**Synchronous servo motor on an adapter plate**

**Who and why**
- For machine builders who drive belts and rolls directly, without a gearbox.
- They bolt the motor to their own frame, or use it without the plate on a standard flange.
- 1,500 a year. A mid-priced product: cost matters, but so does service life.

**Performance**
- 21 Nm continuous at 3000 rpm, 86 Nm peak, 4000 rpm top speed.
- Fed by an inverter on 400 V mains.
- Shaft angle known within one turn at power-up, to 15 arcminutes.
- No holding torque needed with power off.

**Loads and surroundings**
- 1500 N across the middle of the shaft end, with 300 N pulling outward.
- Bearing life 20,000 h at 3000 rpm under the full cross load.
- Air up to 40 °C, IP54, no fan.

**Size and mass**
- At most 325 mm long over shaft and connectors, whichever way they point.
- Nothing more than 190 mm above the shaft axis.
- Plate at most 280 mm square; 30 kg complete.

**What it fits**
- Flange with the spigot and bolt circle of IEC 60072 FF215: 180 mm spigot, four 14 mm holes on a 215 mm circle.
- Shaft end 28 k6 × 60 mm, plain, with M10 centre thread. At least 42 mm must stand in front of the plate.
- Machine frame: four M8 threads at ±113.5 mm in height, and at 108 mm to one side and 116 mm to the other of a 240 mm round opening. The motor must shift ±3 mm sideways to set a belt.
- Shaft guard: a disc 179 mm across and 5.5 mm thick, four M3 screws on a 120 mm circle, not proud of the plate's front. The plate is open to 100 mm round the shaft.
- Cable connectors M40 × 1.5 (power) and M23 × 1 (signals), turned by hand to face either side or the rear.

## Design

**Torque in a short body**

21 Nm at 3000 rpm is 21 × 314 = 6.6 kW, without a fan. The torque sets the size of the air gap. With a rotor radius of 51 mm and a stack of 80 mm, the mean shear in the gap is 21 / (2π × 0.051² × 0.08) = 16 kPa, a level I expect a self-cooled motor to carry. The peak is four times that, so the magnets must be strong and thick: 6 mm at the crown, on a 90 mm core.

The length limit decides the winding. A distributed winding on eight poles has to bridge π × 130 / 8 = 51 mm at mid-slot and cross the other phases. I would allow 40 mm of end turns a side. One coil on each of twelve teeth needs 21.5 mm. The difference, 37 mm, would take the motor from 294 mm over a rearward-facing connector to 331 mm, past the 325 mm allowed. Tooth coils win.

Twelve slots and eight poles cog 24 times a turn, every 15°. I split the magnets into two rows and offset them by 7.5°, half that period, so the main ripple of one row opposes the other's. The keyway stands 3.75° off a pole, so the second row uses the same sheet turned over.

Each coil has 31 turns of 2 mm copper wire. The slots are fully open, so coils wound on moulded bobbins can slide onto the teeth from the bore. Semi-closed slots would give the magnets a smoother field, but wound bobbins could not pass the tooth tips. The open slots stir eddy currents in the magnets, so each magnet is bought in eight insulated slices. PPS wedges close the slots, and a fin on each parts the neighbouring coils.

At 4000 rpm a 46 g magnet pulls outward with at most 0.046 × 0.048 × 419² = 388 N. A row of eight puts 8 × 388 / 2π = 494 N into the glass band, which is 41 MPa on 0.3 × 40 mm. The band leaves 0.7 mm of running clearance in the 104 mm bore.

**Getting the heat out**

The heat leaves through the stack into the housing and the plate. A glued stack would put resin in that path, and a clamped one would leave air. I shrink the stack in: 170.3 mm in a 170 mm bore. At 200 °C the aluminium opens by about 0.66 mm, so the stack drops in. At 130 °C about 0.12 mm of fit remains, and it carries torque and heat by itself: at some 4 MPa and a friction of 0.1 it holds 0.1 × 4 × 2π × 85² × 71 / 1000 = 1,290 Nm. The shrinkage swells the housing, so its spigots are finished afterwards, true to the stator's bore.

The winding and its connection board are potted in filled epoxy. The price is that a failed winding means changing the stator with its housing.

Iron castings are out on mass. The cast parts weigh about 6.7 kg in aluminium; in iron they would be 6.7 × 7.2 / 2.7 = 18 kg, and the product would reach 37 kg. At 1,500 a year, gravity die casting in A356 suits the front shield, housing, intermediate ring, rear shield and cover. Pressure die tools are dear for this number, and sand castings would need more stock and cleaning. The process asks for draft, fillets and 1.5 mm of stock on machined faces.

The housing is little longer than its grip on the stack. The ring covers the rear end of the stack and the start of the end turns, at the price of one more joint. Each body joint has a 178 mm spigot with an O-ring, and the M8 tie screws stand outside the seal. They sit in eight lobes beside the diagonals. The valleys between are 94.5 mm from the axis, and the flange washers reach in to 95.5 mm, so the flange screws go in from behind.

**A belt pulling on the shaft**

The cross load acts 51.5 mm in front of the front bearing's middle, and the bearings are 141.5 mm apart. The front one takes 1500 × 193 / 141.5 = 2.05 kN. A 6207, rated at about 27 kN, would last (27 / 2.05)³ / 0.18 = 12,700 h at 3000 rpm. A 6208 would pass 20,000 h only at the highest catalogue ratings. A 6209, at about 33 kN, gives 23,000 h. I take the 6209.

The 6206 at the rear locates the shaft, and the front bearing floats against two nested wave washers. They push rearward with 400 N, more than the 300 N outward pull, so the shaft stays seated. With 546 N from the belt, the rear bearing bears 0.56 × 546 + 1.9 × 400 = 1,066 N and lasts 34,000 h at 19.5 kN.

The C45 shaft is thinnest under load at the 27.4 mm undercut behind the shaft end. The peak torque makes 16 × 86,000 / (π × 27.4³) = 21 MPa of shear there, and the belt 21 MPa of bending. Doubled for the notch, they make 2 × √(21² + 3 × 21²) = 84 MPa; C45 endures some 200 MPa.

**Feedback and wiring**

I expect the inside to pass 130 °C, which rules out common optical encoders. A resolver is only iron and copper, and with two poles it knows the angle within a turn at power-up. It sits in the rear shield's hub behind the bearing, and its stator turns 3° each way to set the zero.

A wall in the rear shield parts the winding from a wiring bay that is open to the rear. The board's sockets stand through this wall. The connector leads drop from above through silicone sleeves and end in keyed plugs and sockets, the earth lead in a lug under a screw, so nobody solders inside the finished motor. Both connectors are bought swivelling types with 270° of turn. The leads run in loops that take the twist, power on one side of the bay and signals on the other.

**The plate**

A flat 20 mm plate on the flange would leave 60 − 20 = 40 mm of shaft in front, 2 mm too little. I sink the flange 7 mm into the plate's back, which leaves 47 mm. The M12 screws have 13 mm of aluminium thread. At 35 mm long they use all of it and stand 3.5 mm proud in front, inside the frame's opening. Used on a closed frame, the plate would need shorter screws.

**Closing it up**

The stator goes into the hot housing, then the spigots are finished. The front shield and ring follow. The rotor, already in the rear shield, comes down between centres, so the magnets cannot snap against the bore. Both bearings are in their seats before the centres let go. Then come the resolver, connectors and plugs. The rotor is locked with direct current, the resolver set to zero, and the cover closed. For service, four M5 screws open the bay.

**Against the brief**

- 21 Nm at 3000 rpm: to be tested. I expect 1.5 Nm/A hot, so 14 A make 21 Nm before friction and iron losses, and about 15 A with them.
- 40 °C without a fan: to be tested. My estimate is about 140 °C in winding and magnets, on a large steel frame plate; class F allows 155 °C in the winding.
- 86 Nm peak: to be tested. I estimate 87.5 Nm at 63 A before losses, so the margin is thin. If losses eat it, the current must rise toward the connector's 70 A.
- 4000 rpm: to be tested. At 1.5 Nm/A the winding makes about 1.5 / √3 × 419 = 363 V, which leaves little for torque on 400 V mains. Cold magnets take it to some 420 V, so the inverter must weaken the field, or the coils need fewer turns.
- Loads and 20,000 h: met by calculation for fatigue, 23,000 h at the front bearing. Grease life in the heat is to be tested, and the order must name a high-temperature grease. A 300 N push inward, which the brief doesn't ask for, would add to the washers' force and shorten the rear bearing's life.
- Length: met, 280 mm, or at most 297 mm with the power connector turned toward the rear.
- Height above the axis: met, 169 mm of 190.
- Plate and mass: met, 250 mm square of 280 and about 25.7 kg of 30.
- Sideways shift: met, 4 mm one way and 4.5 mm the other, for 3 mm asked.
- Shaft in front of the plate: met, 47 mm.
- Flange, shaft end, guard and connector threads: met as drawn, with a 180 mm spigot, 14 mm holes on 215 mm, 28 k6 × 60 mm, a 180 × 6 mm recess, M40 × 1.5 and M23 × 1.
- Connector directions: missed in part. Both connectors can face the rear, but each can face only its own side: the 270° of turn ends before the other side, where the other connector stands in the way. Before release the buyer must accept one side each, or a length of about 297 + 30 = 327 mm: the signal connector must then stand some 16 mm further forward, and the power connector some 30 mm further back on a longer rear shield, clear behind the other, with the stops of both swivels turned to the front. The model doesn't have this change yet: it still has the shorter rear shield.
- IP54: to be tested. At the shaft only the bearing's own seal keeps dust and water out; if it leaks, the front shield needs a shaft seal.
- 15 arcminutes: to be tested; resolvers of this size are commonly sold to 10.
- Cost: not costed.

design.py (build123d, millimetres) builds the pieces and their assembly, and ends with product, the parts list, where each made piece names the folder of its shop programs. Its other words: bodies: what moves as one, the first standing still; joins: how the copies of a body hold; joints: a tree, each at 0 in the pose drawn; holds_by: the pair that keeps a setting, or hand, or load; cables: drawn only; order: each copy with the way it comes from, and how far; show: about six seconds of the product at work; stands: false if it is held, hung or bolted down; mounted: what a wall, door or bench holds; in_place: wound, tied or threaded where it sits; yearly: how many are made in a year; spec: the ratings, loads, sizes and flows of such a product; drives: what moves each axis; tools: tool points with their payload. Part 1 of 2:

FILE: design.py
"""Self-cooled synchronous servo motor, 192 frame, 21 Nm at 3000 rpm, with resolver, on an adapter plate.

Pieces on the motor's axis are drawn along Z, shaft end toward -Z, with Y up. A station is a distance behind the flange face.
"""
import math
from functools import cache
from types import SimpleNamespace

from build123d import *


# Fits and edges
EDGE = 0.5
LEAD_IN = 1
PILOT_PLAY = 0.02  # off the diameter of the body's spigots, H7/j6; the housing's are finished with the stator shrunk in
STOCK = 1.5  # on machined faces of castings
DRAFT, HOUSING_DRAFT, CORE_DRAFT = 1, 0.6, 2
CAST_FILLET, ROOT_FILLET = 3, 1.5
PITCH = {3: 0.5, 4: 0.7, 5: 0.8, 8: 1.25, 10: 1.5, 12: 1.75}  # ISO 261
TAP_DRILL = {3: 2.5, 4: 3.3, 5: 4.2, 8: 6.8, 10: 8.5, 12: 10.2}
CLEARANCE = {3: 3.4, 4: 4.5, 5: 5.5, 8: 9}  # ISO 273
RUN_OUT = 3  # pitches of drilled hole below a blind thread
DIAGONALS = (45, 135, 225, 315)

# Adapter plate
PLATE, PLATE_T, PLATE_CORNER = 250, 20, 4
PLATE_BORE, RECESS_D, RECESS_DEPTH = 100, 180, 6
SMALL_CIRCLE, SMALL_THREAD = 120, 3
SLOT_W, SLOT_L, SLOT_SPAN = 9, 18, 227
CLOSED_SLOT_AT, OPEN_SLOT_AT = -108, 112
POCKET, POCKET_CORNER, POCKET_DEPTH, WEB_D, WEB_RELIEF = 195, 12, 7, 164, 0.5  # the flange lies in a pocket in the back
PLATE_FACE, AXIS_HEIGHT = POCKET_DEPTH - PLATE_T, PLATE / 2

# Flange: IEC 60072 FF215
BOLT_CIRCLE, BOLT_HOLE, BOLT = 215, 14, 12
SPIGOT_D, SPIGOT_H = 180, 4
SPIGOT_BORE, SPIGOT_SEAT_D, SPIGOT_SEAT = 168, SPIGOT_D + 0.14, SPIGOT_H + 0.3  # a rim, j6, in a seat of E8
FLANGE, FLANGE_CORNER, FLANGE_T, FLANGE_CAST_T, BOLT_SPOT = 193, 14, 16, 17, 25
BOLT_LENGTH, WASHER_D, WASHER_BORE, WASHER_T = 35, 24, 13, 2.5

# Body outline and seams
FRAME, CROWN_R, VALLEY_D = 192, 190, 189
LOBE_CIRCLE, LOBE_R, LOBE_BLEND, LOBE_SPREAD = 194, 13, 4, 13.5  # a lobe on each side of each diagonal
SIDE_LOBES, UPRIGHT_LOBES = ([a + way * LOBE_SPREAD * (-1) ** k for k, a in enumerate(DIAGONALS)] for way in (-1, 1))
HOUSING_FRONT, HOUSING_REAR, RING_REAR, BODY_END, COVER_END = 43, 103, 128, 198, 220
HOUSING_MID = (HOUSING_FRONT + HOUSING_REAR) / 2
BODY_ROUND = 2

# Body joints
RING_BORE, STACK_ROOM = 168, 1
PILOT_D, PILOT_L, REGISTER_L = 178, 7, 7.5
CORD, GROOVE_W, GROOVE_DEPTH, GROOVE_LAND = 2, 2.65, 1.5, 2  # O-ring grooves after ISO 3601-2
SEAL_LEAD, SEAL_LEAD_L = 0.8, 1.7  # the lead-in that an O-ring slides down
TIE, TIE_THREAD = 8, 20
FRONT_TIE_L, FRONT_SINK_D, FRONT_SINK = 40, 15, 18
REAR_TIE_L, REAR_SINK_D, REAR_GRIP = 60, 14, 20
DOWEL_D, DOWEL_DRILL, DOWEL_SEAT, DOWEL_SLIP, DOWEL_IN, DOWEL_ROOM = 8, 7.8, 7.97, 8.5, 8, 10  # the dowels only clock, and move outward as the stator swells the housing
FRONT_DOWEL, REAR_DOWEL = (UPRIGHT_LOBES[0], 16), (SIDE_LOBES[0], 40)  # angle and length

# Bearings: ISO 15
FRONT = SimpleNamespace(bore=45, outside=85, width=19, land=58, recess=76, ball=12, at=12)  # 6209
REAR = SimpleNamespace(bore=30, outside=62, width=16, land=40, recess=54, ball=9.5, at=155)  # 6206
SEAL_T, SEAL_SET = 1, 0.3
JOURNAL_PRESS, SEAT_PLAY = 0.012, 0.02  # k5 and H7
LIP_BORE, LIP_FRONT, LIP_REAR = 78, 5, 8.7
WAVE_D, WAVE_BORE, WAVE_T, WAVES, WAVE_PRELOAD, WAVE_WASHERS = 84, 77, 0.8, 4, 0.2, 2  # nested, they seat the rear bearing with 400 N
END_FLOAT = 0.05  # of the rear bearing between its shoulder and its circlip
SHAFT_CLIP = SimpleNamespace(groove=28.6, slot=1.6, t=1.5, band=3.5, lug=5)  # DIN 471 30 x 1.5
BORE_CLIP = SimpleNamespace(groove=65, slot=2.15, t=2, band=-5.5, lug=-7)  # DIN 472 62 x 2

# Inside the shields
RIB_T = 6
FRONT_ROOM_D, FRONT_FLOOR, FRONT_HUB_D, FRONT_HUB_END, FRONT_RIB_TOP = 168, 10, 98, 32, 13.5
REAR_ROOM_D, WALL_AT, WALL_T = 170, 148, 7  # a wall parts the winding from the wiring bay
BAY_D, REAR_HUB_D, REAR_HUB_END, REAR_RIB_TOP = 157, 76, 190, 162  # the bay lies round the hub, open to the rear
HUB_PAD_D, HUB_PAD_AT = 96, WALL_AT - 1  # a faced pad round the rear bearing's mouth takes the risers that feed the hub
BOSS_D, BOSS_SPOT, BOSS_CIRCLE, BOSS_TOP, BOSS_THREAD = 14, 16, 108, 170, 10  # for the earth lug and the resolver's socket
POWER_WINDOW, WINDOW_CORNER, SENSOR_WINDOW = (20, 42), 5.5, 18  # the stator's sockets stand through the wall
SLEEVE_T, SLEEVE_GRIP, PLUG_SLEEVE_L = 1, 0.5, 37  # a silicone tube lines each way from a connector down into the bay
EARTH_SCREW, EARTH_ANGLE, EARTH_SCREW_L = 5, 225, 10
LUG_D, LUG_T, LUG_L, LUG_BARREL, LOCK_WASHER_T = 10, 1, 15, 5.6, 0.6
SIDE_HOLE, SIDE_HOLE_AT, SIDE_THREAD = 5, 175, 6

# Rear cover; its O-ring is squeezed along the axis, so the cover lifts off freely
COVER_D, COVER_RIM_T, COVER_TOP_D, COVER_WALL, COVER_ROUND = 172, 7, 136, 4, 6
COVER_PILOT_D, COVER_PILOT_BORE, COVER_PILOT_L, COVER_PLAY = 160, 150, 4.5, 0.3
EAR_CIRCLE, EAR_D, EAR_T, EAR_SPOT, PRY_D, PRY_GAP = 182, 16, 6, 10, 191, 1.5  # a blade gets under the tip of each ear
COVER_SCREW, COVER_SCREW_L, COVER_THREAD = 5, 16, 12

# Stator: twelve teeth, one coil on each
TEETH, STATOR_D, STATOR_BORE, STATOR_SHEET = 12, 170, 104, 0.5  # the sheet with its varnish
SHRINK_FIT = 0.3  # the housing goes on at 200 C; 0.12 of the fit is left when the motor runs at 130 C
STACK_FRONT, STACK_L = 38, 80
STACK_MID, STACK_REAR = STACK_FRONT + STACK_L / 2, STACK_FRONT + STACK_L
TOOTH_W, TOOTH_ROOT, ROOT_HALF = 13.8, 77, 18.2
STACKING_HOLE, STATOR_HOLE_CIRCLE, STATOR_HOLE_ANGLES, ROTOR_HOLE_CIRCLE = 4, 161, (30, 120, 210, 300), 70
PIN_AT, PIN_L, PIN_IN, PIN_HEAD, PIN_HEAD_T, PIN_SINK_D = 94, 10, 3, 11, 3, 11.5  # near the mouth of the seat, it guides the stack in
PIN_SEAT, NOTCH_W, NOTCH_DEPTH = STATOR_D / 2 - PIN_IN + PIN_L, 8.3, 3.4
WEDGE_W, WEDGE_T, WEDGE_L, WEDGE_AT, WEDGE_PLAY, FIN_T, FIN_H = 16.5, 1.5, 96, 52.8, 0.2, 1, 16
FORMER_TIP, FORMER_W, FORMER_PLAY, FORMER_END_PLAY, FORMER_FILLET, MOULD_DRAFT = 54.4, 16.2, 0.1, 0.3, 0.3, 0.5
CHEEK_T, CHEEK_W, CHEEK_L, TIP_CHEEK_W, TIP_CHEEK_L = 1.1, 32.4, 123, 24, 110  # a wound former passes its neighbours by 0.6
GATE_ROOM = 0.7  # for a gate's stub, clear of the iron: a flat at the front tip of the large cheek, and beyond a wedge's end
COPPER_D, WIRE, WIRE_PITCH = 2, 2.1, 2.14  # with grade 2 enamel after IEC 60317-13 the wire is 2.112 over at most
LAYERS, LAYER_RISE, TURN_AT = (18, 18, 13, 13), 1.6, STACK_L / 2 + 0.5  # half turns: 31 turns that nest in the slot and cross at the ends
START_AT, START_R, START_ANGLE, START_SLOT, LEAD_END = STACK_L / 2 + 2.5, 3, 52, 2.6, 65.5  # the start runs in through a slot in the cheek

# Connection board and potting
BOARD_D, BOARD_BORE, BOARD_T, BOARD_AT, HOLE_PLAY = 161, 110, 2.4, STACK_MID + CHEEK_L / 2, 0.3  # it lies on the formers' cheeks
SENSOR_D, SENSOR_L, SENSOR_CIRCLE, SENSOR_ANGLES = 3.5, 11, 120, (45, 75, 105)  # each stands between the end turns of two coils
SENSOR_LEAD, SENSOR_PITCH, TAIL_L = 0.6, 2, BOARD_T + 1
POTTING_D, POTTING_BORE, POTTING_FRONT, POTTING_REAR = 163, 105, 15, 145.5

# Keyed plugs with a latch, all in the wiring bay: size is a socket's outside, depth its hollow, grip what a plug stands out, row the tails' offset inward
PHASE_SOCKET = SimpleNamespace(size=(34, 14, 24), depth=14, grip=12, poles=3, pitch=10.16, tail=2.5, row=4, circle=126, angle=180)
SENSOR_SOCKET = SimpleNamespace(size=(10, 8, 22), depth=8, grip=10, poles=2, pitch=3, tail=0.8, row=0, circle=120, angle=15)
RESOLVER_SOCKET = SimpleNamespace(size=(13, 10, 17), depth=8, grip=10, poles=3, pitch=3, ear=(8, 2), screw=3, screw_l=10, angle=315)  # two rows
SOCKET_WALL, SOCKET_PLAY, SOCKET_KEY = 1.2, 0.1, 1.2
LATCH_W, LATCH_T, LATCH_BARB, LATCH_RAMP = 4, 1, 0.6, 2

# Rotor: eight poles in two rows, each row on a bonded pack of sheets
POLES, CORE_D, CORE_BORE, ROTOR_SHEET, CORE_PRESS, ROW_OFFSET = 8, 90, 50, 1, 0.04, 7.5
PACK_L, MAGNET_PLAY = STACK_L / 2, 0.7  # a pack is counted to half a sheet, and is still longer than its magnets
MAGNET_W, MAGNET_T, MAGNET_EDGE, MAGNET_L = 32, 6, 2.4, PACK_L - MAGNET_PLAY
MAGNET_SLICES = 8  # bonded and insulated, along the axis, against eddy currents from the open slots
RIDGE_W, RIDGE_H = 2, 0.8
BAND_T, BALANCE_D, BALANCE_BORE, BALANCE_T = 0.3, 100, CORE_BORE - 0.03, 4  # the rear plate is pressed home on the packs, whatever their length
CORE_KEY = SimpleNamespace(w=14, h=9, l=80, sunk=5.5, room=3.8, seat=CORE_BORE, at=STACK_MID)  # DIN 6885 A
KEY_PLAY = 0.1

# Shaft; its end is IEC 60072 28 k6 x 60, with the shoulder in the flange face and a DIN 332 M10 centre
END_D, END_FIT, END_L, SHOULDER, END_CHAMFER, END_FILLET, UNDERCUT = 28, 0.008, 60, 0, 1.5, 1.5, 0.3
CENTRE_THREAD, CENTRE_DEPTH, CENTRE_SINK = 10, 22, 15
COLLAR_D, CORE_SEAT_END, NECK_D, NECK_FILLET, TAIL_STEP, TAIL_CENTRE_DEPTH = 56, 127, 38, 2, 175, 5
TAIL_D, TAIL_PLAY, TAIL_END, NUT_THREAD, NUT_PITCH, RELIEF_D, RELIEF_W = 17, 0.02, 213, 15, 1, 13.4, 2
SHAFT_TIP = SHOULDER - END_L
COLLAR_FRONT, COLLAR_REAR = FRONT.at + FRONT.width, STACK_FRONT - BALANCE_T

# Resolver, size 21
RESOLVER_D, RESOLVER_L, RESOLVER_BORE, RESOLVER_SUNK = 52.4, 26, 38, 12
RESOLVER_RIM_D, RESOLVER_RIM_T, RESOLVER_GAP, RESOLVER_ROTOR_L = 60, 3, 0.4, 24
SPACER_D, SPACER_BORE, SPACER_L, NUT_D, NUT_T = 24, 17.1, 4, 24, 8.4
CLAMP_D, CLAMP_T, CLAMP_CIRCLE, CLAMP_ANGLES = 11, 5, 66, (30, 150, 270)
CLAMP_HEEL, CLAMP_RELIEF = 2.5, 0.3
CLAMP_SCREW, CLAMP_SCREW_L, CLAMP_THREAD = 3, 12, 8.5
NUT_AT = TAIL_STEP + SPACER_L + RESOLVER_ROTOR_L
RESOLVER_KEY = SimpleNamespace(w=3, h=3, l=12, sunk=1.8, room=1.4, seat=TAIL_D, at=NUT_AT - RESOLVER_ROTOR_L / 2)  # DIN 6885 A, in line with the core's key
ZERO_PIN, ZERO_PIN_L, ZERO_PIN_IN, ZERO_DRILL, ZERO_SEAT = 3, 8, 5, 2.8, 2.98
ZERO_CIRCLE, ZERO_ANGLE, ZERO_NOTCH = 59, 90, (3.4, 6)  # the stator's notch on the pin leaves 3 degrees each way to trim the zero

# Connector base; places on it are (along the motor, across it) from its middle
BASE_AT, BASE_TOP, BASE_L, BASE_W, BASE_T, BASE_CORNER = 164, 108, 58, 82, 7, 1.5
FOOT_L, FOOT_W, FOOT_CORNER = 52, 76, 4
SEAT_HEIGHT, SEAT_MARGIN, WAY_DEPTH = 91, 0.5, 20
BASE_H = BASE_TOP - SEAT_HEIGHT
BASE_SCREWS = ((-8, -33), (16, -18), (-8, 30), (19, 6.5))  # all outside the O-rings, in blind threads
BASE_SCREW, BASE_SCREW_L, BASE_SINK_D, BASE_SINK, BASE_THREAD = 4, 16, 7.5, 7.5, 8

# Angled receptacles that swivel: M40 x 1.5 for power, M23 x 1 for feedback
POWER = SimpleNamespace(at=(0, -18), aim=-83, flange=40, flange_t=4, holes=32, screw=4, screw_l=12, way=15.5, seal=18, collar=37, seam=17, column=36,
                        height=40, barrel=41, shell_at=46, shell=42, thread=40, thread_at=55, mouth=70, wall=2.5, floor=52, pin_tip=62, pin_tail=36)
FEEDBACK = SimpleNamespace(at=(13, 24), aim=90, flange=26, flange_t=3, holes=20, screw=3, screw_l=10, way=11.5, seal=14, collar=22, seam=13, column=22,
                           height=26, barrel=25, shell_at=22, shell=24, thread=23, thread_at=26, mouth=34, wall=2, floor=24, pin_tip=32, pin_tail=14)
SMALL_CORD, SMALL_GROOVE_W, SMALL_GROOVE_DEPTH, JOURNAL_L, SWIVEL = 1.5, 2.1, 1.15, 5, 270
POWER_PIN_D, POWER_PINS = 3.6, ((-8, 0), (0, -8), (8, 0), (0, 8))  # U, V, W and earth
SPARE_PIN_D, SPARE_PINS = 2, ((-8, 8), (8, 8), (-8, -8), (8, -8))  # two for a brake and two free, all unused
PLUG_KEY = (2.5, 1.8)
ELBOW_CAP, ELBOW_CAP_AT, ELBOW_LUG, ELBOW_LUG_AT = (9, 1.5), -5, (4, 1.5, 12), 26  # a cap on top of the power elbow and a lug on each side
SHELL_FLATS, SHELL_FLAT, BARREL_BAND = (75, 195, 315), 0.7, (13, 1.5, 5)  # flats in the threads for a bayonet plug; a band round the feedback barrel
SIGNAL_PIN_D, SIGNAL_RINGS = 1, ((6, 9), (2.2, 3))  # radius and count

# Labels
FILM_T, WARNING_SIDE, WARNING_AT, WARNING_ROUND = 0.2, 31, (154, -6), 2
NAMEPLATE = (50, 40)

UP = (Align.CENTER, Align.CENTER, Align.MIN)
DOWN = (Align.CENTER, Align.CENTER, Align.MAX)


def polar(radius, angle):
    return radius * math.cos(math.radians(angle)), radius * math.sin(math.radians(angle))


def lean(length, angle):
    return length * math.tan(math.radians(angle))


def section(corners):
    """Half section to revolve about Z, from corners (diameter, z) or (diameter, z, fillet)."""
    with BuildSketch(Plane.XZ) as half:
        with BuildLine():
            Polyline(*[(c[0] / 2, c[1]) for c in corners], close=True)
        make_face()
        for d, z, radius in (c for c in corners if len(c) == 3):
            fillet(half.vertices().sort_by_distance((d / 2, z, 0))[0], radius)
    return half.sketch


def from_rear(circle, angles, station):
    return Locations(*[Pos(*polar(circle / 2, a), station) for a in angles])


def from_front(circle, angles, station):
    return Locations(*[Pos(*polar(circle / 2, a), station) * Rot(180, 0, 0) for a in angles])


def drill(d, depth):
    Cylinder(d / 2, depth, align=DOWN, mode=Mode.SUBTRACT)


def tap(d, depth):
    drill(d, depth)
    drill(TAP_DRILL[d], depth + RUN_OUT * PITCH[d])


def body_outline(station):
    """Crowned sides, eight lobes for the tie screws, and corner valleys that clear the flange bolts."""
    with BuildSketch(Plane.XY.offset(station)) as outline:
        Rectangle(2 * FRAME, LOBE_CIRCLE / 2)
        Rectangle(LOBE_CIRCLE / 2, 2 * FRAME)
        for angle in (0, 90, 180, 270):
            with Locations(Rot(0, 0, angle) * Pos(CROWN_R - FRAME / 2, 0)):
                Circle(CROWN_R, mode=Mode.INTERSECT)
        Circle(VALLEY_D / 2)
        with Locations(*[Rot(0, 0, a + 180) * Pos(-LOBE_CIRCLE / 2, 0) for a in SIDE_LOBES + UPRIGHT_LOBES]):
            Circle(LOBE_R)
        fillet([v for v in outline.vertices() if math.hypot(v.X, v.Y) > VALLEY_D / 2 - 0.01 and all(abs(c) > LOBE_R for c in (v.X, v.Y))], LOBE_BLEND)
    return outline.sketch


def pilot(d, root, way):
    """Outline of a spigot with its O-ring groove, from the root to the tip."""
    d, groove = d - PILOT_PLAY, d - 2 * GROOVE_DEPTH
    near, far = root + way * GROOVE_LAND, root + way * (GROOVE_LAND + GROOVE_W)
    return [(d, root), (d, near), (groove, near), (groove, far), (d, far), (d, root + way * (PILOT_L - EDGE)), (d - 2 * EDGE, root + way * PILOT_L)]


def register(d, mouth, way):
    """Outline of the bore that takes a spigot, from the mouth to the floor."""
    return [(d + 2 * SEAL_LEAD, mouth), (d, mouth + way * SEAL_LEAD_L), (d, mouth + way * REGISTER_L)]


def make_adapter_plate():
    floor = PLATE_FACE + RECESS_DEPTH
    with BuildPart() as plate:
        with BuildSketch(Plane.XY.offset(PLATE_FACE)):
            RectangleRounded(PLATE, PLATE, PLATE_CORNER)
        extrude(amount=PLATE_T)
        with BuildSketch():
            RectangleRounded(POCKET, POCKET, POCKET_CORNER)
        extrude(amount=POCKET_DEPTH, mode=Mode.SUBTRACT)
        chamfer([e for k in (0, -1) for e in plate.edges().group_by(Axis.Z)[k]], EDGE)
        with BuildSketch(Plane.XY.offset(PLATE_FACE)):
            with Locations((CLOSED_SLOT_AT, SLOT_SPAN / 2), (CLOSED_SLOT_AT, -SLOT_SPAN / 2)):
                SlotOverall(SLOT_L, SLOT_W)
            with Locations((PLATE / 2, SLOT_SPAN / 2), (PLATE / 2, -SLOT_SPAN / 2)):
                SlotCenterToCenter(PLATE - 2 * OPEN_SLOT_AT, SLOT_W)
        extrude(amount=PLATE_T, mode=Mode.SUBTRACT)
        revolve(section([(0, PLATE_FACE), (RECESS_D + 2 * EDGE, PLATE_FACE), (RECESS_D, PLATE_FACE + EDGE), (RECESS_D, floor), (PLATE_BORE + 2 * EDGE, floor),
                         (PLATE_BORE, floor + EDGE), (PLATE_BORE, -WEB_RELIEF), (WEB_D, -WEB_RELIEF), (WEB_D, -SPIGOT_SEAT), (SPIGOT_SEAT_D, -SPIGOT_SEAT),
                         (SPIGOT_SEAT_D, -EDGE), (SPIGOT_SEAT_D + 2 * EDGE, 0), (0, 0)]), Axis.Z, mode=Mode.SUBTRACT)
        with from_rear(BOLT_CIRCLE, DIAGONALS, 0):
            drill(BOLT, PLATE_T)
        with from_rear(SMALL_CIRCLE, DIAGONALS, 0):
            drill(SMALL_THREAD, PLATE_T)
    return plate.part


def upstand(width, floor, top):
    """Outline of a rib or boss, from a foot that is sunk in the floor to the top."""
    foot = width + 3 * ROOT_FILLET
    return [(foot, floor - math.copysign(1, top - floor)), (foot, floor), (width, floor, ROOT_FILLET), (width - 2 * lean(abs(top - floor), CORE_DRAFT), top)]


def rib(inner_d, outer_d, floor, top):
    """A drafted rib along X between a hub and a wall, blended into the floor."""
    half = [(d / 2, z) for d, z, *_ in upstand(RIB_T + 2 * lean(abs(top - floor), CORE_DRAFT), floor, top)]
    with BuildPart() as web:
        with BuildSketch(Plane.YZ.offset(inner_d / 2)) as shape:
            Polygon(*half, *[(-y, z) for y, z in half[::-1]], align=None)
            fillet(shape.vertices().group_by(Axis.Y)[1].sort_by(Axis.X)[1:3], ROOT_FILLET)
        extrude(amount=(outer_d - inner_d) / 2, dir=(1, 0, 0))
    return web.part


def spigot_stock(d, length, root, way):
    """Section of a spigot as cast, blended into a joint face with its stock."""
    face, tip, foot = root + way * STOCK, root + way * (length + STOCK), d + 6 * STOCK
    return section([(0, root), (foot, root), (foot, face), (d + 3 * STOCK, face, ROOT_FILLET), (d + 2 * STOCK, tip), (0, tip)])


@cache
def front_shield_casting():
    face, nose, back, hub = -STOCK, -SPIGOT_H - STOCK, HOUSING_FRONT + STOCK, FRONT_HUB_END + STOCK
    lip, seat = LIP_BORE - 2 * STOCK, FRONT.outside - 2 * STOCK
    with BuildPart() as casting:
        with BuildSketch(Plane.XY.offset(FLANGE_CAST_T)):
            RectangleRounded(FLANGE, FLANGE, FLANGE_CORNER)
        extrude(amount=face - FLANGE_CAST_T, taper=DRAFT)
        extrude(body_outline(FLANGE_CAST_T), back - FLANGE_CAST_T, taper=DRAFT)
        revolve(spigot_stock(SPIGOT_D, SPIGOT_H, 0, -1), Axis.Z)
        revolve(section([(0, nose), (SPIGOT_BORE - 2 * STOCK, nose), (SPIGOT_BORE - 3 * STOCK, face, ROOT_FILLET), (PLATE_BORE - 2 * STOCK, face),
                         (PLATE_BORE - 3 * STOCK, LIP_FRONT - STOCK, ROOT_FILLET), (lip, LIP_FRONT - STOCK), (lip - STOCK, LIP_REAR + STOCK),
                         (seat - 2 * lean(hub - LIP_REAR, CORE_DRAFT), LIP_REAR + STOCK, ROOT_FILLET), (seat, hub), (FRONT_HUB_D, hub),
                         (FRONT_HUB_D + 2 * lean(hub - FRONT_FLOOR, CORE_DRAFT), FRONT_FLOOR, CAST_FILLET),
                         (FRONT_ROOM_D - 2 * lean(back - FRONT_FLOOR, CORE_DRAFT), FRONT_FLOOR, CAST_FILLET), (FRONT_ROOM_D, back), (0, back)]),
                Axis.Z, mode=Mode.SUBTRACT)
        with PolarLocations(0, POLES):
            add(rib(FRONT_HUB_D - RIB_T, FRONT_ROOM_D, FRONT_FLOOR, FRONT_RIB_TOP))
    return casting.part


FRONT_SPIGOT = [(SPIGOT_D - 2 * EDGE, -SPIGOT_H), (SPIGOT_D, EDGE - SPIGOT_H), (SPIGOT_D, 0)]
FRONT_MOUTH = [(SPIGOT_BORE + 2 * EDGE, -SPIGOT_H), (SPIGOT_BORE, EDGE - SPIGOT_H), (SPIGOT_BORE, 0), (PLATE_BORE + 2 * EDGE, 0), (PLATE_BORE, EDGE), (PLATE_BORE, LIP_FRONT),
               (LIP_BORE + 2 * EDGE, LIP_FRONT), (LIP_BORE, LIP_FRONT + EDGE), (LIP_BORE, LIP_REAR)]
FRONT_SEAT = [(FRONT.outside + SEAT_PLAY + 2 * EDGE, FRONT_HUB_END), (FRONT.outside + SEAT_PLAY, FRONT_HUB_END - LEAD_IN), (FRONT.outside + SEAT_PLAY, LIP_REAR)]
OUTSIDE = 2 * FRAME  # a diameter beyond every piece


def make_front_shield():
    with BuildPart() as shield:
        add(front_shield_casting())
        revolve(section([(0, -PLATE_T), (OUTSIDE, -PLATE_T), (OUTSIDE, 0), *FRONT_SPIGOT[::-1], *FRONT_MOUTH, *FRONT_SEAT[::-1],
                         (FRONT_HUB_D + RIB_T, FRONT_HUB_END), (FRONT_HUB_D + RIB_T, HOUSING_FRONT - REGISTER_L), *register(PILOT_D, HOUSING_FRONT, -1)[::-1],
                         (OUTSIDE, HOUSING_FRONT), (OUTSIDE, HOUSING_REAR), (0, HOUSING_REAR)]), Axis.Z, mode=Mode.SUBTRACT)
        with from_rear(BOLT_CIRCLE, DIAGONALS, FLANGE_CAST_T):
            drill(BOLT_SPOT, FLANGE_CAST_T - FLANGE_T)
            drill(BOLT_HOLE, FLANGE_CAST_T)
        with from_front(LOBE_CIRCLE, SIDE_LOBES, -SPIGOT_H):
            drill(FRONT_SINK_D, SPIGOT_H + FRONT_SINK)
            drill(CLEARANCE[TIE], SPIGOT_H + HOUSING_FRONT)
        with from_rear(LOBE_CIRCLE, FRONT_DOWEL[:1], HOUSING_FRONT):
            drill(DOWEL_SLIP, DOWEL_ROOM)
    return shield.part


@cache
def housing_casting():
    front, back, bore = HOUSING_FRONT - PILOT_L - STOCK, HOUSING_REAR + PILOT_L + STOCK, STATOR_D - 2 * STOCK
    with BuildPart() as casting:
        extrude(body_outline(HOUSING_FRONT - STOCK), HOUSING_REAR - HOUSING_FRONT + 2 * STOCK, taper=HOUSING_DRAFT)
        mirror(about=Plane.XY.offset(HOUSING_MID), mode=Mode.REPLACE)
        revolve(spigot_stock(PILOT_D, PILOT_L, HOUSING_FRONT, -1), Axis.Z)
        revolve(spigot_stock(PILOT_D, PILOT_L, HOUSING_REAR, 1), Axis.Z)
        revolve(section([(0, back), (bore, back), (bore - 2 * lean(back - front, DRAFT), front), (0, front)]), Axis.Z, mode=Mode.SUBTRACT)
    return casting.part


STATOR_SEAT = [(STATOR_D + LEAD_IN, HOUSING_REAR + PILOT_L), (STATOR_D, HOUSING_REAR + PILOT_L - LEAD_IN), (STATOR_D, STACK_FRONT)]


def make_housing():
    with BuildPart() as housing:
        add(housing_casting())
        for root, way in ((HOUSING_FRONT, -1), (HOUSING_REAR, 1)):
            tip, beyond = root + way * PILOT_L, root + way * (PILOT_L + 2 * STOCK)
            revolve(section([*pilot(PILOT_D, root, way), (0, tip), (0, beyond), (OUTSIDE, beyond), (OUTSIDE, root)]), Axis.Z, mode=Mode.SUBTRACT)
        revolve(section([(0, HOUSING_REAR + PILOT_L), *STATOR_SEAT, (0, STACK_FRONT)]), Axis.Z, mode=Mode.SUBTRACT)
        for side, station, lobes, dowel in ((from_front, HOUSING_FRONT, SIDE_LOBES, FRONT_DOWEL), (from_rear, HOUSING_REAR, UPRIGHT_LOBES, REAR_DOWEL)):
            with side(LOBE_CIRCLE, lobes, station):
                tap(TIE, TIE_THREAD)
            with side(LOBE_CIRCLE, dowel[:1], station):
                drill(DOWEL_SEAT, DOWEL_IN)
                drill(DOWEL_DRILL, DOWEL_ROOM)
        with Locations(Plane((0, -FRAME / 2, PIN_AT), z_dir=(0, -1, 0))):
            drill(PIN_SINK_D, FRAME / 2 - PIN_SEAT)
            drill(DOWEL_SEAT, FRAME / 2 - STATOR_D / 2 + NOTCH_DEPTH)
    return housing.part


@cache
def intermediate_ring_casting():
    front, back = HOUSING_REAR - STOCK, RING_REAR + PILOT_L + STOCK
    with BuildPart() as casting:
        extrude(body_outline(front), RING_REAR + STOCK - front, taper=DRAFT)
        revolve(spigot_stock(PILOT_D, PILOT_L, RING_REAR, 1), Axis.Z)
        revolve(section([(0, front), (RING_BORE, front), (RING_BORE - 2 * lean(back - front, CORE_DRAFT), back), (0, back)]), Axis.Z, mode=Mode.SUBTRACT)
    return casting.part


RING_SEAT = [*register(PILOT_D, HOUSING_REAR, 1), (STATOR_D + 2 * STACK_ROOM, HOUSING_REAR + REGISTER_L), (STATOR_D + 2 * STACK_ROOM, STACK_REAR + STACK_ROOM)]


def make_intermediate_ring():
    with BuildPart() as ring:
        add(intermediate_ring_casting())
        revolve(section([(0, HOUSING_FRONT), (OUTSIDE, HOUSING_FRONT), (OUTSIDE, HOUSING_REAR), *RING_SEAT, (0, STACK_REAR + STACK_ROOM)]), Axis.Z, mode=Mode.SUBTRACT)
        revolve(section([*pilot(PILOT_D, RING_REAR, 1), (0, RING_REAR + PILOT_L), (0, BODY_END), (OUTSIDE, BODY_END), (OUTSIDE, RING_REAR)]), Axis.Z, mode=Mode.SUBTRACT)
        with from_rear(LOBE_CIRCLE, UPRIGHT_LOBES, RING_REAR):
            drill(CLEARANCE[TIE], RING_REAR - HOUSING_REAR)
        with from_rear(LOBE_CIRCLE, REAR_DOWEL[:1], RING_REAR):
            drill(DOWEL_SLIP, RING_REAR - HOUSING_REAR)
    return ring.part


BAY_FLOOR = WALL_AT + WALL_T
REAR_SHOULDER = REAR.at + REAR.width
BOSS_ANGLES = (EARTH_ANGLE, RESOLVER_SOCKET.angle)


def screw_boss():
    outline = upstand(BOSS_D, BAY_FLOOR, BOSS_TOP + STOCK)
    with BuildPart() as boss:
        revolve(section([(0, outline[0][1]), *outline, (0, outline[-1][1])]), Axis.Z)
    return boss.part


@cache
def rear_shield_casting():
    """The hub is cored with one plain taper, so that its wall is as thick under the risers as at its far end."""
    face, back, pad, hub = RING_REAR - STOCK, BODY_END + STOCK, HUB_PAD_AT - STOCK, REAR_HUB_END + STOCK
    mouth = RESOLVER_D - 2 * STOCK + 2 * lean(REAR_SHOULDER - pad, CORE_DRAFT)
    with BuildPart() as casting:
        extrude(body_outline(face), back - face, taper=DRAFT)
        fillet(casting.edges().group_by(Axis.Z)[-1], BODY_ROUND + STOCK)
        revolve(section([(0, face), (REAR_ROOM_D, face), (REAR_ROOM_D - 2 * lean(WALL_AT - face, CORE_DRAFT), WALL_AT, ROOT_FILLET),
                         (HUB_PAD_D + STOCK, WALL_AT, ROOT_FILLET), (HUB_PAD_D, pad), (mouth, pad),
                         (mouth - 2 * lean(hub - pad, CORE_DRAFT), hub), (REAR_HUB_D, hub), (REAR_HUB_D + 2 * lean(hub - BAY_FLOOR, CORE_DRAFT), BAY_FLOOR, CAST_FILLET),
                         (BAY_D - 2 * lean(back - BAY_FLOOR, CORE_DRAFT), BAY_FLOOR, CAST_FILLET), (BAY_D, back), (0, back)]), Axis.Z, mode=Mode.SUBTRACT)
        with PolarLocations(0, len(DIAGONALS), DIAGONALS[0]):
            add(rib(REAR_HUB_D - RIB_T, BAY_D + RIB_T, BAY_FLOOR, REAR_RIB_TOP))
        with from_rear(BOSS_CIRCLE, BOSS_ANGLES, 0):
            add(screw_boss())
    return casting.part


REAR_SEAT = [(HUB_PAD_D + RIB_T, HUB_PAD_AT), (REAR.outside + SEAT_PLAY + 2 * EDGE, HUB_PAD_AT), (REAR.outside + SEAT_PLAY, HUB_PAD_AT + LEAD_IN),
             (REAR.outside + SEAT_PLAY, REAR_SHOULDER), (RESOLVER_D + SEAT_PLAY, REAR_SHOULDER), (RESOLVER_D + SEAT_PLAY, REAR_HUB_END - EDGE)]
BORE_CLIP_AT = REAR.at - END_FLOAT - BORE_CLIP.t
COVER_SEAT = [(COVER_PILOT_D + 2 * GROOVE_W, BODY_END), (COVER_PILOT_D + 2 * GROOVE_W, BODY_END - GROOVE_DEPTH), (COVER_PILOT_D + 2 * EDGE, BODY_END - GROOVE_DEPTH),
              (COVER_PILOT_D, BODY_END - GROOVE_DEPTH - EDGE), (COVER_PILOT_D, BODY_END - COVER_PILOT_L - EDGE)]
BASE_SEAT = Plane((0, SEAT_HEIGHT, BASE_AT), x_dir=(0, 0, 1), z_dir=(0, 1, 0))


def make_rear_shield():
    with BuildPart() as shield:
        add(rear_shield_casting())
        revolve(section([(0, HOUSING_REAR), (OUTSIDE, HOUSING_REAR), (OUTSIDE, RING_REAR), *register(PILOT_D, RING_REAR, 1), (REAR_SEAT[0][0], RING_REAR + REGISTER_L),
                         *REAR_SEAT, (RESOLVER_D + SEAT_PLAY + 2 * EDGE, REAR_HUB_END), (REAR_HUB_D + RIB_T, REAR_HUB_END), (REAR_HUB_D + RIB_T, COVER_SEAT[-1][1]),
                         *COVER_SEAT[::-1], (OUTSIDE, BODY_END), (OUTSIDE, COVER_END), (0, COVER_END)]), Axis.Z, mode=Mode.SUBTRACT)
        with Locations((0, 0, BORE_CLIP_AT + BORE_CLIP.slot)):
            drill(BORE_CLIP.groove, BORE_CLIP.slot)
        with from_rear(LOBE_CIRCLE, UPRIGHT_LOBES, BODY_END):
            drill(REAR_SINK_D, BODY_END - RING_REAR - REAR_GRIP)
            drill(CLEARANCE[TIE], BODY_END - RING_REAR)
        with from_front(LOBE_CIRCLE, REAR_DOWEL[:1], RING_REAR):
            drill(DOWEL_SLIP, DOWEL_ROOM)
        with from_rear(EAR_CIRCLE, SIDE_LOBES, BODY_END):
            tap(COVER_SCREW, COVER_THREAD)
        for angle, screw in zip(BOSS_ANGLES, (EARTH_SCREW, RESOLVER_SOCKET.screw)):
            with from_rear(BOSS_CIRCLE, [angle], BOSS_TOP + STOCK):
                drill(BOSS_SPOT, STOCK)
                tap(screw, STOCK + BOSS_THREAD)
        with from_rear(CLAMP_CIRCLE, CLAMP_ANGLES, REAR_HUB_END):
            tap(CLAMP_SCREW, CLAMP_THREAD)
        with from_rear(ZERO_CIRCLE, [ZERO_ANGLE], REAR_HUB_END):
            drill(ZERO_SEAT, ZERO_PIN_IN)
            drill(ZERO_DRILL, ZERO_PIN_L)
        with BuildSketch(Plane.XY.offset(WALL_AT)):
            with Locations(polar(PHASE_SOCKET.circle / 2, PHASE_SOCKET.angle)):
                RectangleRounded(*POWER_WINDOW, WINDOW_CORNER)
            with Locations(polar(SENSOR_SOCKET.circle / 2, SENSOR_SOCKET.angle)):
                Circle(SENSOR_WINDOW / 2)
        extrude(amount=WALL_T + CAST_FILLET, mode=Mode.SUBTRACT)
        with BuildSketch(BASE_SEAT):
            RectangleRounded(FOOT_L + 2 * SEAT_MARGIN, FOOT_W + 2 * SEAT_MARGIN, FOOT_CORNER + SEAT_MARGIN)
        extrude(amount=BASE_H, mode=Mode.SUBTRACT)
        with Locations(BASE_SEAT):
            for plug in (POWER, FEEDBACK):
                with Locations(plug.at):
                    drill(plug.way, WAY_DEPTH + CAST_FILLET)
            with Locations(*BASE_SCREWS):
                tap(BASE_SCREW, BASE_THREAD)
        with Locations(*[Plane((side * FRAME / 2, 0, SIDE_HOLE_AT), z_dir=(side, 0, 0)) for side in (1, -1)]):
            tap(SIDE_HOLE, SIDE_THREAD)
    return shield.part


COVER_TIP = BODY_END - COVER_PILOT_L


@cache
def rear_cover_casting():
    rim, brim, tip = BODY_END - STOCK, BODY_END + COVER_RIM_T, COVER_TIP - STOCK
    with BuildPart() as casting:
        with BuildSketch(Plane.XY.offset(rim)) as outline:
            Circle(COVER_D / 2)
            with Locations(*[Rot(0, 0, a) * Pos(EAR_CIRCLE / 2 - EAR_D / 2, 0) for a in SIDE_LOBES]):
                SlotCenterToCenter(EAR_D, EAR_D)
            fillet([v for v in outline.vertices() if abs(math.hypot(v.X, v.Y) - COVER_D / 2) < 0.01 and abs(v.Y) > EAR_D], CAST_FILLET)
        extrude(amount=brim - rim, taper=CORE_DRAFT)
        revolve(section([(0, brim), (COVER_D - 2 * COVER_WALL, brim), (COVER_TOP_D, COVER_END, COVER_ROUND), (0, COVER_END)]), Axis.Z)
        revolve(spigot_stock(COVER_PILOT_D, COVER_PILOT_L, BODY_END, -1), Axis.Z)
        revolve(section([(0, tip), (COVER_PILOT_BORE + 2 * lean(brim - tip, CORE_DRAFT), tip), (COVER_PILOT_BORE, brim + 1, COVER_ROUND),
                         (COVER_TOP_D - COVER_WALL, COVER_END - COVER_WALL, CAST_FILLET), (0, COVER_END - COVER_WALL)]), Axis.Z, mode=Mode.SUBTRACT)
    return casting.part


COVER_SPIGOT = [(COVER_PILOT_D - COVER_PLAY - 2 * EDGE, COVER_TIP), (COVER_PILOT_D - COVER_PLAY, COVER_TIP + EDGE), (COVER_PILOT_D - COVER_PLAY, BODY_END),
                (PRY_D, BODY_END), (PRY_D, BODY_END + PRY_GAP)]


def make_rear_cover():
    with BuildPart() as cover:
        add(rear_cover_casting())
        revolve(section([(0, RING_REAR), (0, COVER_TIP), *COVER_SPIGOT, (OUTSIDE, BODY_END + PRY_GAP), (OUTSIDE, RING_REAR)]), Axis.Z, mode=Mode.SUBTRACT)
        with from_rear(EAR_CIRCLE, SIDE_LOBES, BODY_END + COVER_RIM_T):
            drill(EAR_SPOT, COVER_RIM_T - EAR_T)
            drill(CLEARANCE[COVER_SCREW], COVER_RIM_T)
    return cover.part


def plug_screws(plug):
    return [(plug.at[0] + i * plug.holes / 2, plug.at[1] + j * plug.holes / 2) for i, j in ((1, 1), (-1, 1), (-1, -1), (1, -1))]


def plug_thread(plug):
    return plug.screw_l - plug.flange_t + 2 * PITCH[plug.screw]


def seal_groove(plug):
    """Outside and bore of the face groove for a connector's O-ring."""
    return plug.seal + 2 * SMALL_GROOVE_W - 0.4, plug.seal - 0.4


def make_connector_base():
    with BuildPart() as base:
        with BuildSketch():
            RectangleRounded(BASE_L, BASE_W, BASE_CORNER)
        extrude(amount=-BASE_T)
        chamfer(base.edges().group_by(Axis.Z)[-1], EDGE)
        with BuildSketch():
            RectangleRounded(FOOT_L, FOOT_W, FOOT_CORNER)
        extrude(amount=-BASE_H)
        with Locations(*BASE_SCREWS):
            drill(BASE_SINK_D, BASE_SINK)
            drill(CLEARANCE[BASE_SCREW], BASE_H)
        for plug in (POWER, FEEDBACK):
            with Locations(plug.at):
                drill(plug.way, BASE_H)
            with Locations((*plug.at, -BASE_H)):
                add(plain_ring(*seal_groove(plug), SMALL_GROOVE_DEPTH), mode=Mode.SUBTRACT)
            with Locations(*plug_screws(plug)):
                tap(plug.screw, plug_thread(plug))
    return base.part


def make_sleeve(way, length):
    return plain_ring(way + SLEEVE_GRIP, way + SLEEVE_GRIP - 2 * SLEEVE_T, length)


def stator_slot():
    """Corners of the slot that lies along X, from the bore round the wedge notches and the root back to the bore."""
    half = 180 / TEETH
    flank = lambda x: (x, lean(x, half) - TOOTH_W / 2 / math.cos(math.radians(half)))
    on_tooth = lambda u, v: tuple(Vector(u, -v).rotate(Axis.Z, half))[:2]
    low, high, notch = WEDGE_AT - WEDGE_PLAY / 2, WEDGE_AT + WEDGE_T + WEDGE_PLAY / 2, WEDGE_W / 2 + WEDGE_PLAY
    side = [flank(STATOR_BORE / 2 - 2), flank(low), (low, notch), (high, notch), flank(high), on_tooth(TOOTH_ROOT, TOOTH_W / 2), on_tooth(TOOTH_ROOT, ROOT_HALF)]
    return [(x, -y) for x, y in side] + side[::-1]


def make_stator_lamination():
    with BuildPart() as sheet:
        with BuildSketch():
            Circle((STATOR_D + SHRINK_FIT) / 2)
            Circle(STATOR_BORE / 2, mode=Mode.SUBTRACT)
            with PolarLocations(0, TEETH, 180 / TEETH):
                Polygon(*stator_slot(), align=None, mode=Mode.SUBTRACT)
            with Locations(*[polar(STATOR_HOLE_CIRCLE / 2, a) for a in STATOR_HOLE_ANGLES]):
                Circle(STACKING_HOLE / 2, mode=Mode.SUBTRACT)
            with Locations((0, -STATOR_D / 2)):
                Rectangle(NOTCH_W, 2 * NOTCH_DEPTH, mode=Mode.SUBTRACT)
        extrude(amount=STATOR_SHEET)
    return sheet.part


FORMER_H = TOOTH_ROOT - FORMER_TIP


def winding_room(reach):
    """What lies between a former's cheeks, which are drafted toward both sides."""
    half = [(0, CHEEK_T), (reach, CHEEK_T - lean(reach, MOULD_DRAFT)), (reach, FORMER_H - CHEEK_T + lean(reach, MOULD_DRAFT)), (0, FORMER_H - CHEEK_T)]
    with BuildPart() as room:
        with BuildSketch(Plane.XZ):
            Polygon(*half, *[(-x, z) for x, z in half[2:0:-1]], align=None)
        extrude(amount=CHEEK_L, both=True)
    return room.part


def make_coil_former():
    """A bobbin that slides onto a tooth: the large cheek lies on the yoke, and the wedges bear on the small one. The rear end is toward -Y."""
    wide, long = (size + 2 * (play + lean(FORMER_H, MOULD_DRAFT)) for size, play in ((TOOTH_W, FORMER_PLAY), (STACK_L, FORMER_END_PLAY)))
    with BuildPart() as former:
        with BuildSketch():
            SlotOverall(CHEEK_L, CHEEK_W, rotation=90)
            with Locations((0, CHEEK_L / 2)):
                Rectangle(CHEEK_W, 2 * GATE_ROOM, mode=Mode.SUBTRACT)
        extrude(amount=CHEEK_T)
        with BuildSketch(Plane.XY.offset(FORMER_H)):
            SlotOverall(TIP_CHEEK_L, TIP_CHEEK_W, rotation=90)
        extrude(amount=-CHEEK_T)
        add(winding_room(CHEEK_W), mode=Mode.SUBTRACT)
        with BuildSketch():
            SlotCenterToCenter(2 * TURN_AT, FORMER_W, rotation=90)
        extrude(amount=FORMER_H)
        fillet([e for e in former.edges(Select.NEW) if 0 < e.center().Z < FORMER_H], FORMER_FILLET)
        with BuildSketch():
            with Locations(((FORMER_W + WIRE) / 2, -(START_AT + CHEEK_L) / 2)):
                SlotOverall(CHEEK_L - START_AT, START_SLOT, rotation=90)
        extrude(amount=CHEEK_T, mode=Mode.SUBTRACT)
        with BuildSketch() as hollow:
            SlotCenterToCenter(long, wide, rotation=90)
            Rectangle(CHEEK_W, long + 2 * CHEEK_T, mode=Mode.SUBTRACT)
            fillet([v for v in hollow.vertices() if abs(v.X) > wide / 4], LEAD_IN)
            Rectangle(wide, long)
        extrude(amount=FORMER_H, taper=MOULD_DRAFT, mode=Mode.SUBTRACT)
    return former.part


def wire_seat(place, layer):
    """How far out along a tooth, and how far beside its axis, a wire lies. Places are half pitches from the large cheek."""
    return TOOTH_ROOT - CHEEK_T - (WIRE_PITCH + place * WIRE_PITCH) / 2, (FORMER_W + WIRE) / 2 + layer * WIRE_PITCH * math.sin(math.radians(60))


def coil_legs():
    """Start and end of each straight of the wire round a tooth that lies along X. The layers run to and fro from the large cheek, each in the grooves of the last."""
    seats = [(place, layer) for layer, count in enumerate(LAYERS) for place in range(count)[::(-1) ** layer]]
    ends = [START_AT, *(TURN_AT + LAYER_RISE * (old + new) / 2 for (_, old), (_, new) in zip(seats, seats[1:])), LEAD_END]
    return [[Vector(out, wide * (-1) ** n, ends[n + k] * (-1) ** (n + k)) for k in (0, 1)] for n, (out, wide) in enumerate(wire_seat(*seat) for seat in seats)]


def start_lead():
    """The lead's tip, then the start, middle and end of the two bends that take it through the cheek."""
    along, up = polar(START_R, START_ANGLE)
    return [coil_legs()[0][0] + Vector(2 * (START_R - along), 0, LEAD_END - START_AT), *(coil_legs()[0][0] + Vector(START_R - along, 0, up) * k for k in (2, 1, 0))]


def make_coil():
    legs, (tip, *bends) = coil_legs(), start_lead()
    with BuildPart() as coil:
        with BuildLine() as way:
            Line(tip, bends[0])
            TangentArc(bends[0], bends[1], tangent=(0, 0, -1))
            TangentArc(bends[2], bends[1], tangent=(0, 0, 1))
            for start, end in legs:
                Line(start, end)
            for (start, end), (onward, _) in zip(legs, legs[1:]):
                TangentArc(end, onward, tangent=(end - start).normalized())
        with BuildSketch(Plane(tip)):
            Circle(WIRE / 2)
        sweep(path=way.wire())
    return coil.part


def make_slot_wedge():
    """It holds the two formers of a slot down, and its fin parts their phases."""
    with BuildPart() as wedge:
        with BuildSketch():
            RectangleRounded(WEDGE_W, STACK_L, LEAD_IN)
            RectangleRounded(WEDGE_W - 2 * LEAD_IN, WEDGE_L, LEAD_IN)
        extrude(amount=WEDGE_T)
        with BuildSketch():
            Rectangle(FIN_T + 2 * lean(FIN_H, MOULD_DRAFT), WEDGE_L)
        extrude(amount=FIN_H, taper=MOULD_DRAFT)
        fillet([e for e in wedge.edges().filter_by(Axis.Y).group_by(Axis.Z)[1] if abs(e.center().X) < FIN_T], EDGE)
    return wedge.part


def turned(point, angle):
    return tuple(Vector(point).rotate(Axis.Z, angle))[:2]


def in_row(count, pitch):
    return [(k - (count - 1) / 2) * pitch for k in range(count)]


TOOTH_ANGLES = [360 * k / TEETH for k in range(TEETH)]
COIL_PADS = [[turned(end, a) for end in (start_lead()[0], coil_legs()[-1][1])] for a in TOOTH_ANGLES]
SENSOR_PADS = [[turned((SENSOR_CIRCLE / 2, y), a) for y in in_row(2, SENSOR_PITCH)] for a in SENSOR_ANGLES]
PHASE_PADS, SENSOR_SOCKET_PADS = ([turned((socket.circle / 2 - socket.row, y), socket.angle) for y in in_row(socket.poles, socket.pitch)] for socket in (PHASE_SOCKET, SENSOR_SOCKET))


def make_connection_board():
    """Joins the coils in star, and brings the phases and the sensors to their sockets."""
    with BuildPart() as board:
        with BuildSketch():
            Circle(BOARD_D / 2)
            Circle(BOARD_BORE / 2, mode=Mode.SUBTRACT)
            for lead, pads in ((WIRE, sum(COIL_PADS, [])), (SENSOR_LEAD, sum(SENSOR_PADS, [])), (PHASE_SOCKET.tail, PHASE_PADS), (SENSOR_SOCKET.tail, SENSOR_SOCKET_PADS)):
                with Locations(*pads):
                    Circle((lead + HOLE_PLAY) / 2, mode=Mode.SUBTRACT)
        extrude(amount=BOARD_T)
    return board.part


def make_temperature_sensor():
    with BuildPart() as sensor:
        revolve(section([(0, -SENSOR_L), (SENSOR_D, -SENSOR_L, LEAD_IN), (SENSOR_D, 0), (0, 0)]), Axis.Z)
        with GridLocations(0, SENSOR_PITCH, 1, 2):
            Cylinder(SENSOR_LEAD / 2, TAIL_L, align=UP)
    return sensor.part

def potting_pitch():
    """The resin of one tooth pitch has these taken out: a wound former and its leads on X, and the wedge beside it."""
    with BuildPart() as taken:
        for start, length, width in ((FORMER_TIP, TIP_CHEEK_L, TIP_CHEEK_W + 2 * FORMER_PLAY), (wire_seat(LAYERS[-1], 0)[0] - FORMER_PLAY, CHEEK_L, CHEEK_W)):
            with BuildSketch(Plane((start, 0, STACK_MID), x_dir=(0, 0, 1), z_dir=(1, 0, 0))):
                SlotOverall(length, width)
            extrude(amount=TOOTH_ROOT - start)
        with Locations(*[(*pad, STACK_MID + START_AT) for pad in COIL_PADS[0]]):
            Cylinder(START_SLOT / 2, LEAD_END - START_AT, align=UP)
        with Locations(Rot(0, 0, 180 / TEETH) * Pos(POTTING_BORE / 2 - 1, 0, STACK_MID)):
            for top, width in ((WEDGE_T, WEDGE_W), (FIN_H, FIN_T + 2 * EDGE)):
                Box(WEDGE_AT + top - POTTING_BORE / 2 + 1, width, WEDGE_L + 2 * GATE_ROOM, align=(Align.MIN, Align.CENTER, Align.CENTER))
    return taken.part


def make_potting():
    """Cast under vacuum in a mould with a core in the bore. What runs between the wires and under the formers is left undrawn"""
    with BuildPart() as resin:
        for start, end in ((POTTING_FRONT, STACK_FRONT), (STACK_REAR, POTTING_REAR)):
            revolve(section([(POTTING_BORE, start), (POTTING_D, start), (POTTING_D, end), (POTTING_BORE, end)]), Axis.Z)
        with BuildSketch(Plane.XY.offset(STACK_FRONT)):
            with PolarLocations(0, TEETH, 180 / TEETH):
                Polygon(*[c for c in stator_slot() if c[0] > WEDGE_AT + WEDGE_T and abs(c[1]) != WEDGE_W / 2 + WEDGE_PLAY], align=None)
        extrude(amount=STACK_L)
        with PolarLocations(0, TEETH):
            add(potting_pitch(), mode=Mode.SUBTRACT)
        with Locations((0, 0, BOARD_AT)):
            add(plain_ring(BOARD_D, BOARD_BORE, BOARD_T), mode=Mode.SUBTRACT)
        with from_rear(SENSOR_CIRCLE, SENSOR_ANGLES, BOARD_AT + TAIL_L):
            drill(SENSOR_D, SENSOR_L + TAIL_L)
        for socket in (PHASE_SOCKET, SENSOR_SOCKET):
            with Locations(on_board(socket) * Pos(0, 0, -TAIL_L)):
                Box(*socket.size, align=UP, mode=Mode.SUBTRACT)
    return resin.part


def on_board(socket):
    """A socket's place on the back of the board, with its latch toward the axis."""
    return Rot(0, 0, socket.angle) * Pos(socket.circle / 2, 0, BOARD_AT + BOARD_T) * Rot(0, 0, 90)


def key_corner(socket):
    """The corner of the hollow that is filled, so that the plug goes in one way only."""
    return socket.size[0] / 2 - SOCKET_WALL, SOCKET_WALL - socket.size[1] / 2


def socket_body(socket):
    length, width, height = socket.size
    with BuildPart() as body:
        Box(length, width, height, align=UP)
        with BuildSketch(Plane.XY.offset(height)):
            Rectangle(length - 2 * SOCKET_WALL, width - 2 * SOCKET_WALL)
            with Locations(key_corner(socket)):
                Rectangle(2 * SOCKET_KEY, 2 * SOCKET_KEY, mode=Mode.SUBTRACT)
        extrude(amount=-socket.depth, mode=Mode.SUBTRACT)
        with BuildSketch(Plane.YZ):
            Polygon((width / 2, height - LATCH_RAMP), (width / 2 + LATCH_BARB, height - LATCH_RAMP), (width / 2, height), align=None)
        extrude(amount=LATCH_W / 2, both=True)
    return body.part


def make_board_socket(socket):
    with BuildPart() as header:
        add(socket_body(socket))
        with Locations(*[(x, socket.row) for x in in_row(socket.poles, socket.pitch)]):
            Cylinder(socket.tail / 2, TAIL_L, align=DOWN)
    return header.part


RESOLVER_EAR = Plane((-RESOLVER_SOCKET.size[0] / 2 - RESOLVER_SOCKET.ear[0] / 2, -RESOLVER_SOCKET.size[1] / 2, RESOLVER_SOCKET.size[2] / 2), x_dir=(1, 0, 0), z_dir=(0, 1, 0))


def make_resolver_socket():
    side, thickness = RESOLVER_SOCKET.ear
    with BuildPart() as socket:
        add(socket_body(RESOLVER_SOCKET))
        with BuildSketch(RESOLVER_EAR):
            Rectangle(side, side)
            Circle(CLEARANCE[RESOLVER_SOCKET.screw] / 2, mode=Mode.SUBTRACT)
        extrude(amount=thickness)
    return socket.part


def make_lead_plug(socket):
    """Drawn in its socket, with the latch hooked behind the socket's barb."""
    length, width, height = socket.size
    side, top, hook = width / 2 + SOCKET_PLAY, height + socket.grip, height - LATCH_RAMP - SOCKET_PLAY
    arm = side + LATCH_BARB
    with BuildPart() as plug:
        with BuildSketch(Plane.XY.offset(height)):
            Rectangle(length - 2 * (SOCKET_WALL + SOCKET_PLAY), width - 2 * (SOCKET_WALL + SOCKET_PLAY))
            with Locations(key_corner(socket)):
                Rectangle(2 * (SOCKET_KEY + SOCKET_PLAY), 2 * (SOCKET_KEY + SOCKET_PLAY), mode=Mode.SUBTRACT)
        extrude(amount=SOCKET_PLAY - socket.depth)
        chamfer(plug.edges().group_by(Axis.Z)[0], EDGE)
        with Locations((0, 0, height)):
            Box(length, width, socket.grip, align=UP)
        with BuildSketch(Plane.YZ):
            Polygon((width / 2, top), (width / 2, top - LATCH_RAMP), (arm, top - LATCH_RAMP), (arm, hook), (side, hook), (arm, hook - LATCH_RAMP),
                    (arm + LATCH_T, hook - LATCH_RAMP), (arm + LATCH_T, top), align=None)
        extrude(amount=LATCH_W / 2, both=True)
    return plug.part


def make_stator_pin():
    with BuildPart() as pin:
        revolve(section([(0, 0), (DOWEL_D - 2 * EDGE, 0), (DOWEL_D, LEAD_IN), (DOWEL_D, PIN_L), (PIN_HEAD, PIN_L), (PIN_HEAD, PIN_L + PIN_HEAD_T, EDGE), (0, PIN_L + PIN_HEAD_T)]), Axis.Z)
    return pin.part


SHAFT_FRONT = [(END_D - 2 * END_CHAMFER, SHAFT_TIP), (END_D + END_FIT, SHAFT_TIP + END_CHAMFER), (END_D + END_FIT, SHOULDER, END_FILLET), (FRONT.bore - 2 * END_CHAMFER, SHOULDER),
               (FRONT.bore + JOURNAL_PRESS, SHOULDER + END_CHAMFER), (FRONT.bore + JOURNAL_PRESS, COLLAR_FRONT), (COLLAR_D, COLLAR_FRONT), (COLLAR_D, COLLAR_REAR)]
SHAFT_REAR = [(NUT_THREAD - 2 * LEAD_IN, TAIL_END), (NUT_THREAD, TAIL_END - LEAD_IN), (NUT_THREAD, NUT_AT - 1), (TAIL_D - TAIL_PLAY - 2 * EDGE, NUT_AT - 1),
              (TAIL_D - TAIL_PLAY, NUT_AT - 1 - EDGE), (TAIL_D - TAIL_PLAY, TAIL_STEP), (REAR.bore - 2 * EDGE, TAIL_STEP), (REAR.bore + JOURNAL_PRESS, TAIL_STEP - LEAD_IN),
              (REAR.bore + JOURNAL_PRESS, REAR.at), (NECK_D - 2 * EDGE, REAR.at), (NECK_D, REAR.at - EDGE), (NECK_D, CORE_SEAT_END, NECK_FILLET),
              (CORE_BORE - 2 * EDGE, CORE_SEAT_END), (CORE_BORE + CORE_PRESS, CORE_SEAT_END - 2 * LEAD_IN), (CORE_BORE + CORE_PRESS, COLLAR_REAR)]
SHAFT_GROOVES = [(SHAFT_CLIP.groove, REAR_SHOULDER, SHAFT_CLIP.slot), (RELIEF_D, NUT_AT - 1, RELIEF_W)]


def keyway_floor(key):
    return Plane((key.seat / 2 - key.sunk, 0, key.at), x_dir=(0, 0, 1), z_dir=(1, 0, 0))


def make_shaft():
    with BuildPart() as shaft:
        revolve(section([(0, SHAFT_TIP), *SHAFT_FRONT, *SHAFT_REAR[::-1], (0, TAIL_END)]), Axis.Z)
        with BuildSketch(Plane.XZ):
            with Locations((END_D / 2 - UNDERCUT + 2 * END_FILLET, SHOULDER - END_FILLET)):
                SlotCenterToCenter(2 * END_FILLET, 2 * END_FILLET)
        revolve(axis=Axis.Z, mode=Mode.SUBTRACT)
        for d, start, width in SHAFT_GROOVES:
            revolve(section([(d, start), (COLLAR_D, start), (COLLAR_D, start + width), (d, start + width)]), Axis.Z, mode=Mode.SUBTRACT)
        with from_front(0, [0], SHAFT_TIP):
            tap(CENTRE_THREAD, CENTRE_DEPTH)
            Cone(0, CENTRE_SINK / 2, CENTRE_SINK / 2, align=DOWN, mode=Mode.SUBTRACT)
        with Locations((0, 0, TAIL_END)):
            Cone(0, lean(TAIL_CENTRE_DEPTH, 30), TAIL_CENTRE_DEPTH, align=DOWN, mode=Mode.SUBTRACT)
        for key in (CORE_KEY, RESOLVER_KEY):
            with Locations(keyway_floor(key)):
                add(make_key(key), mode=Mode.SUBTRACT)
    return shaft.part


def make_key(size):
    with BuildPart() as key:
        with BuildSketch():
            SlotOverall(size.l, size.w)
        extrude(amount=size.h)
    return key.part
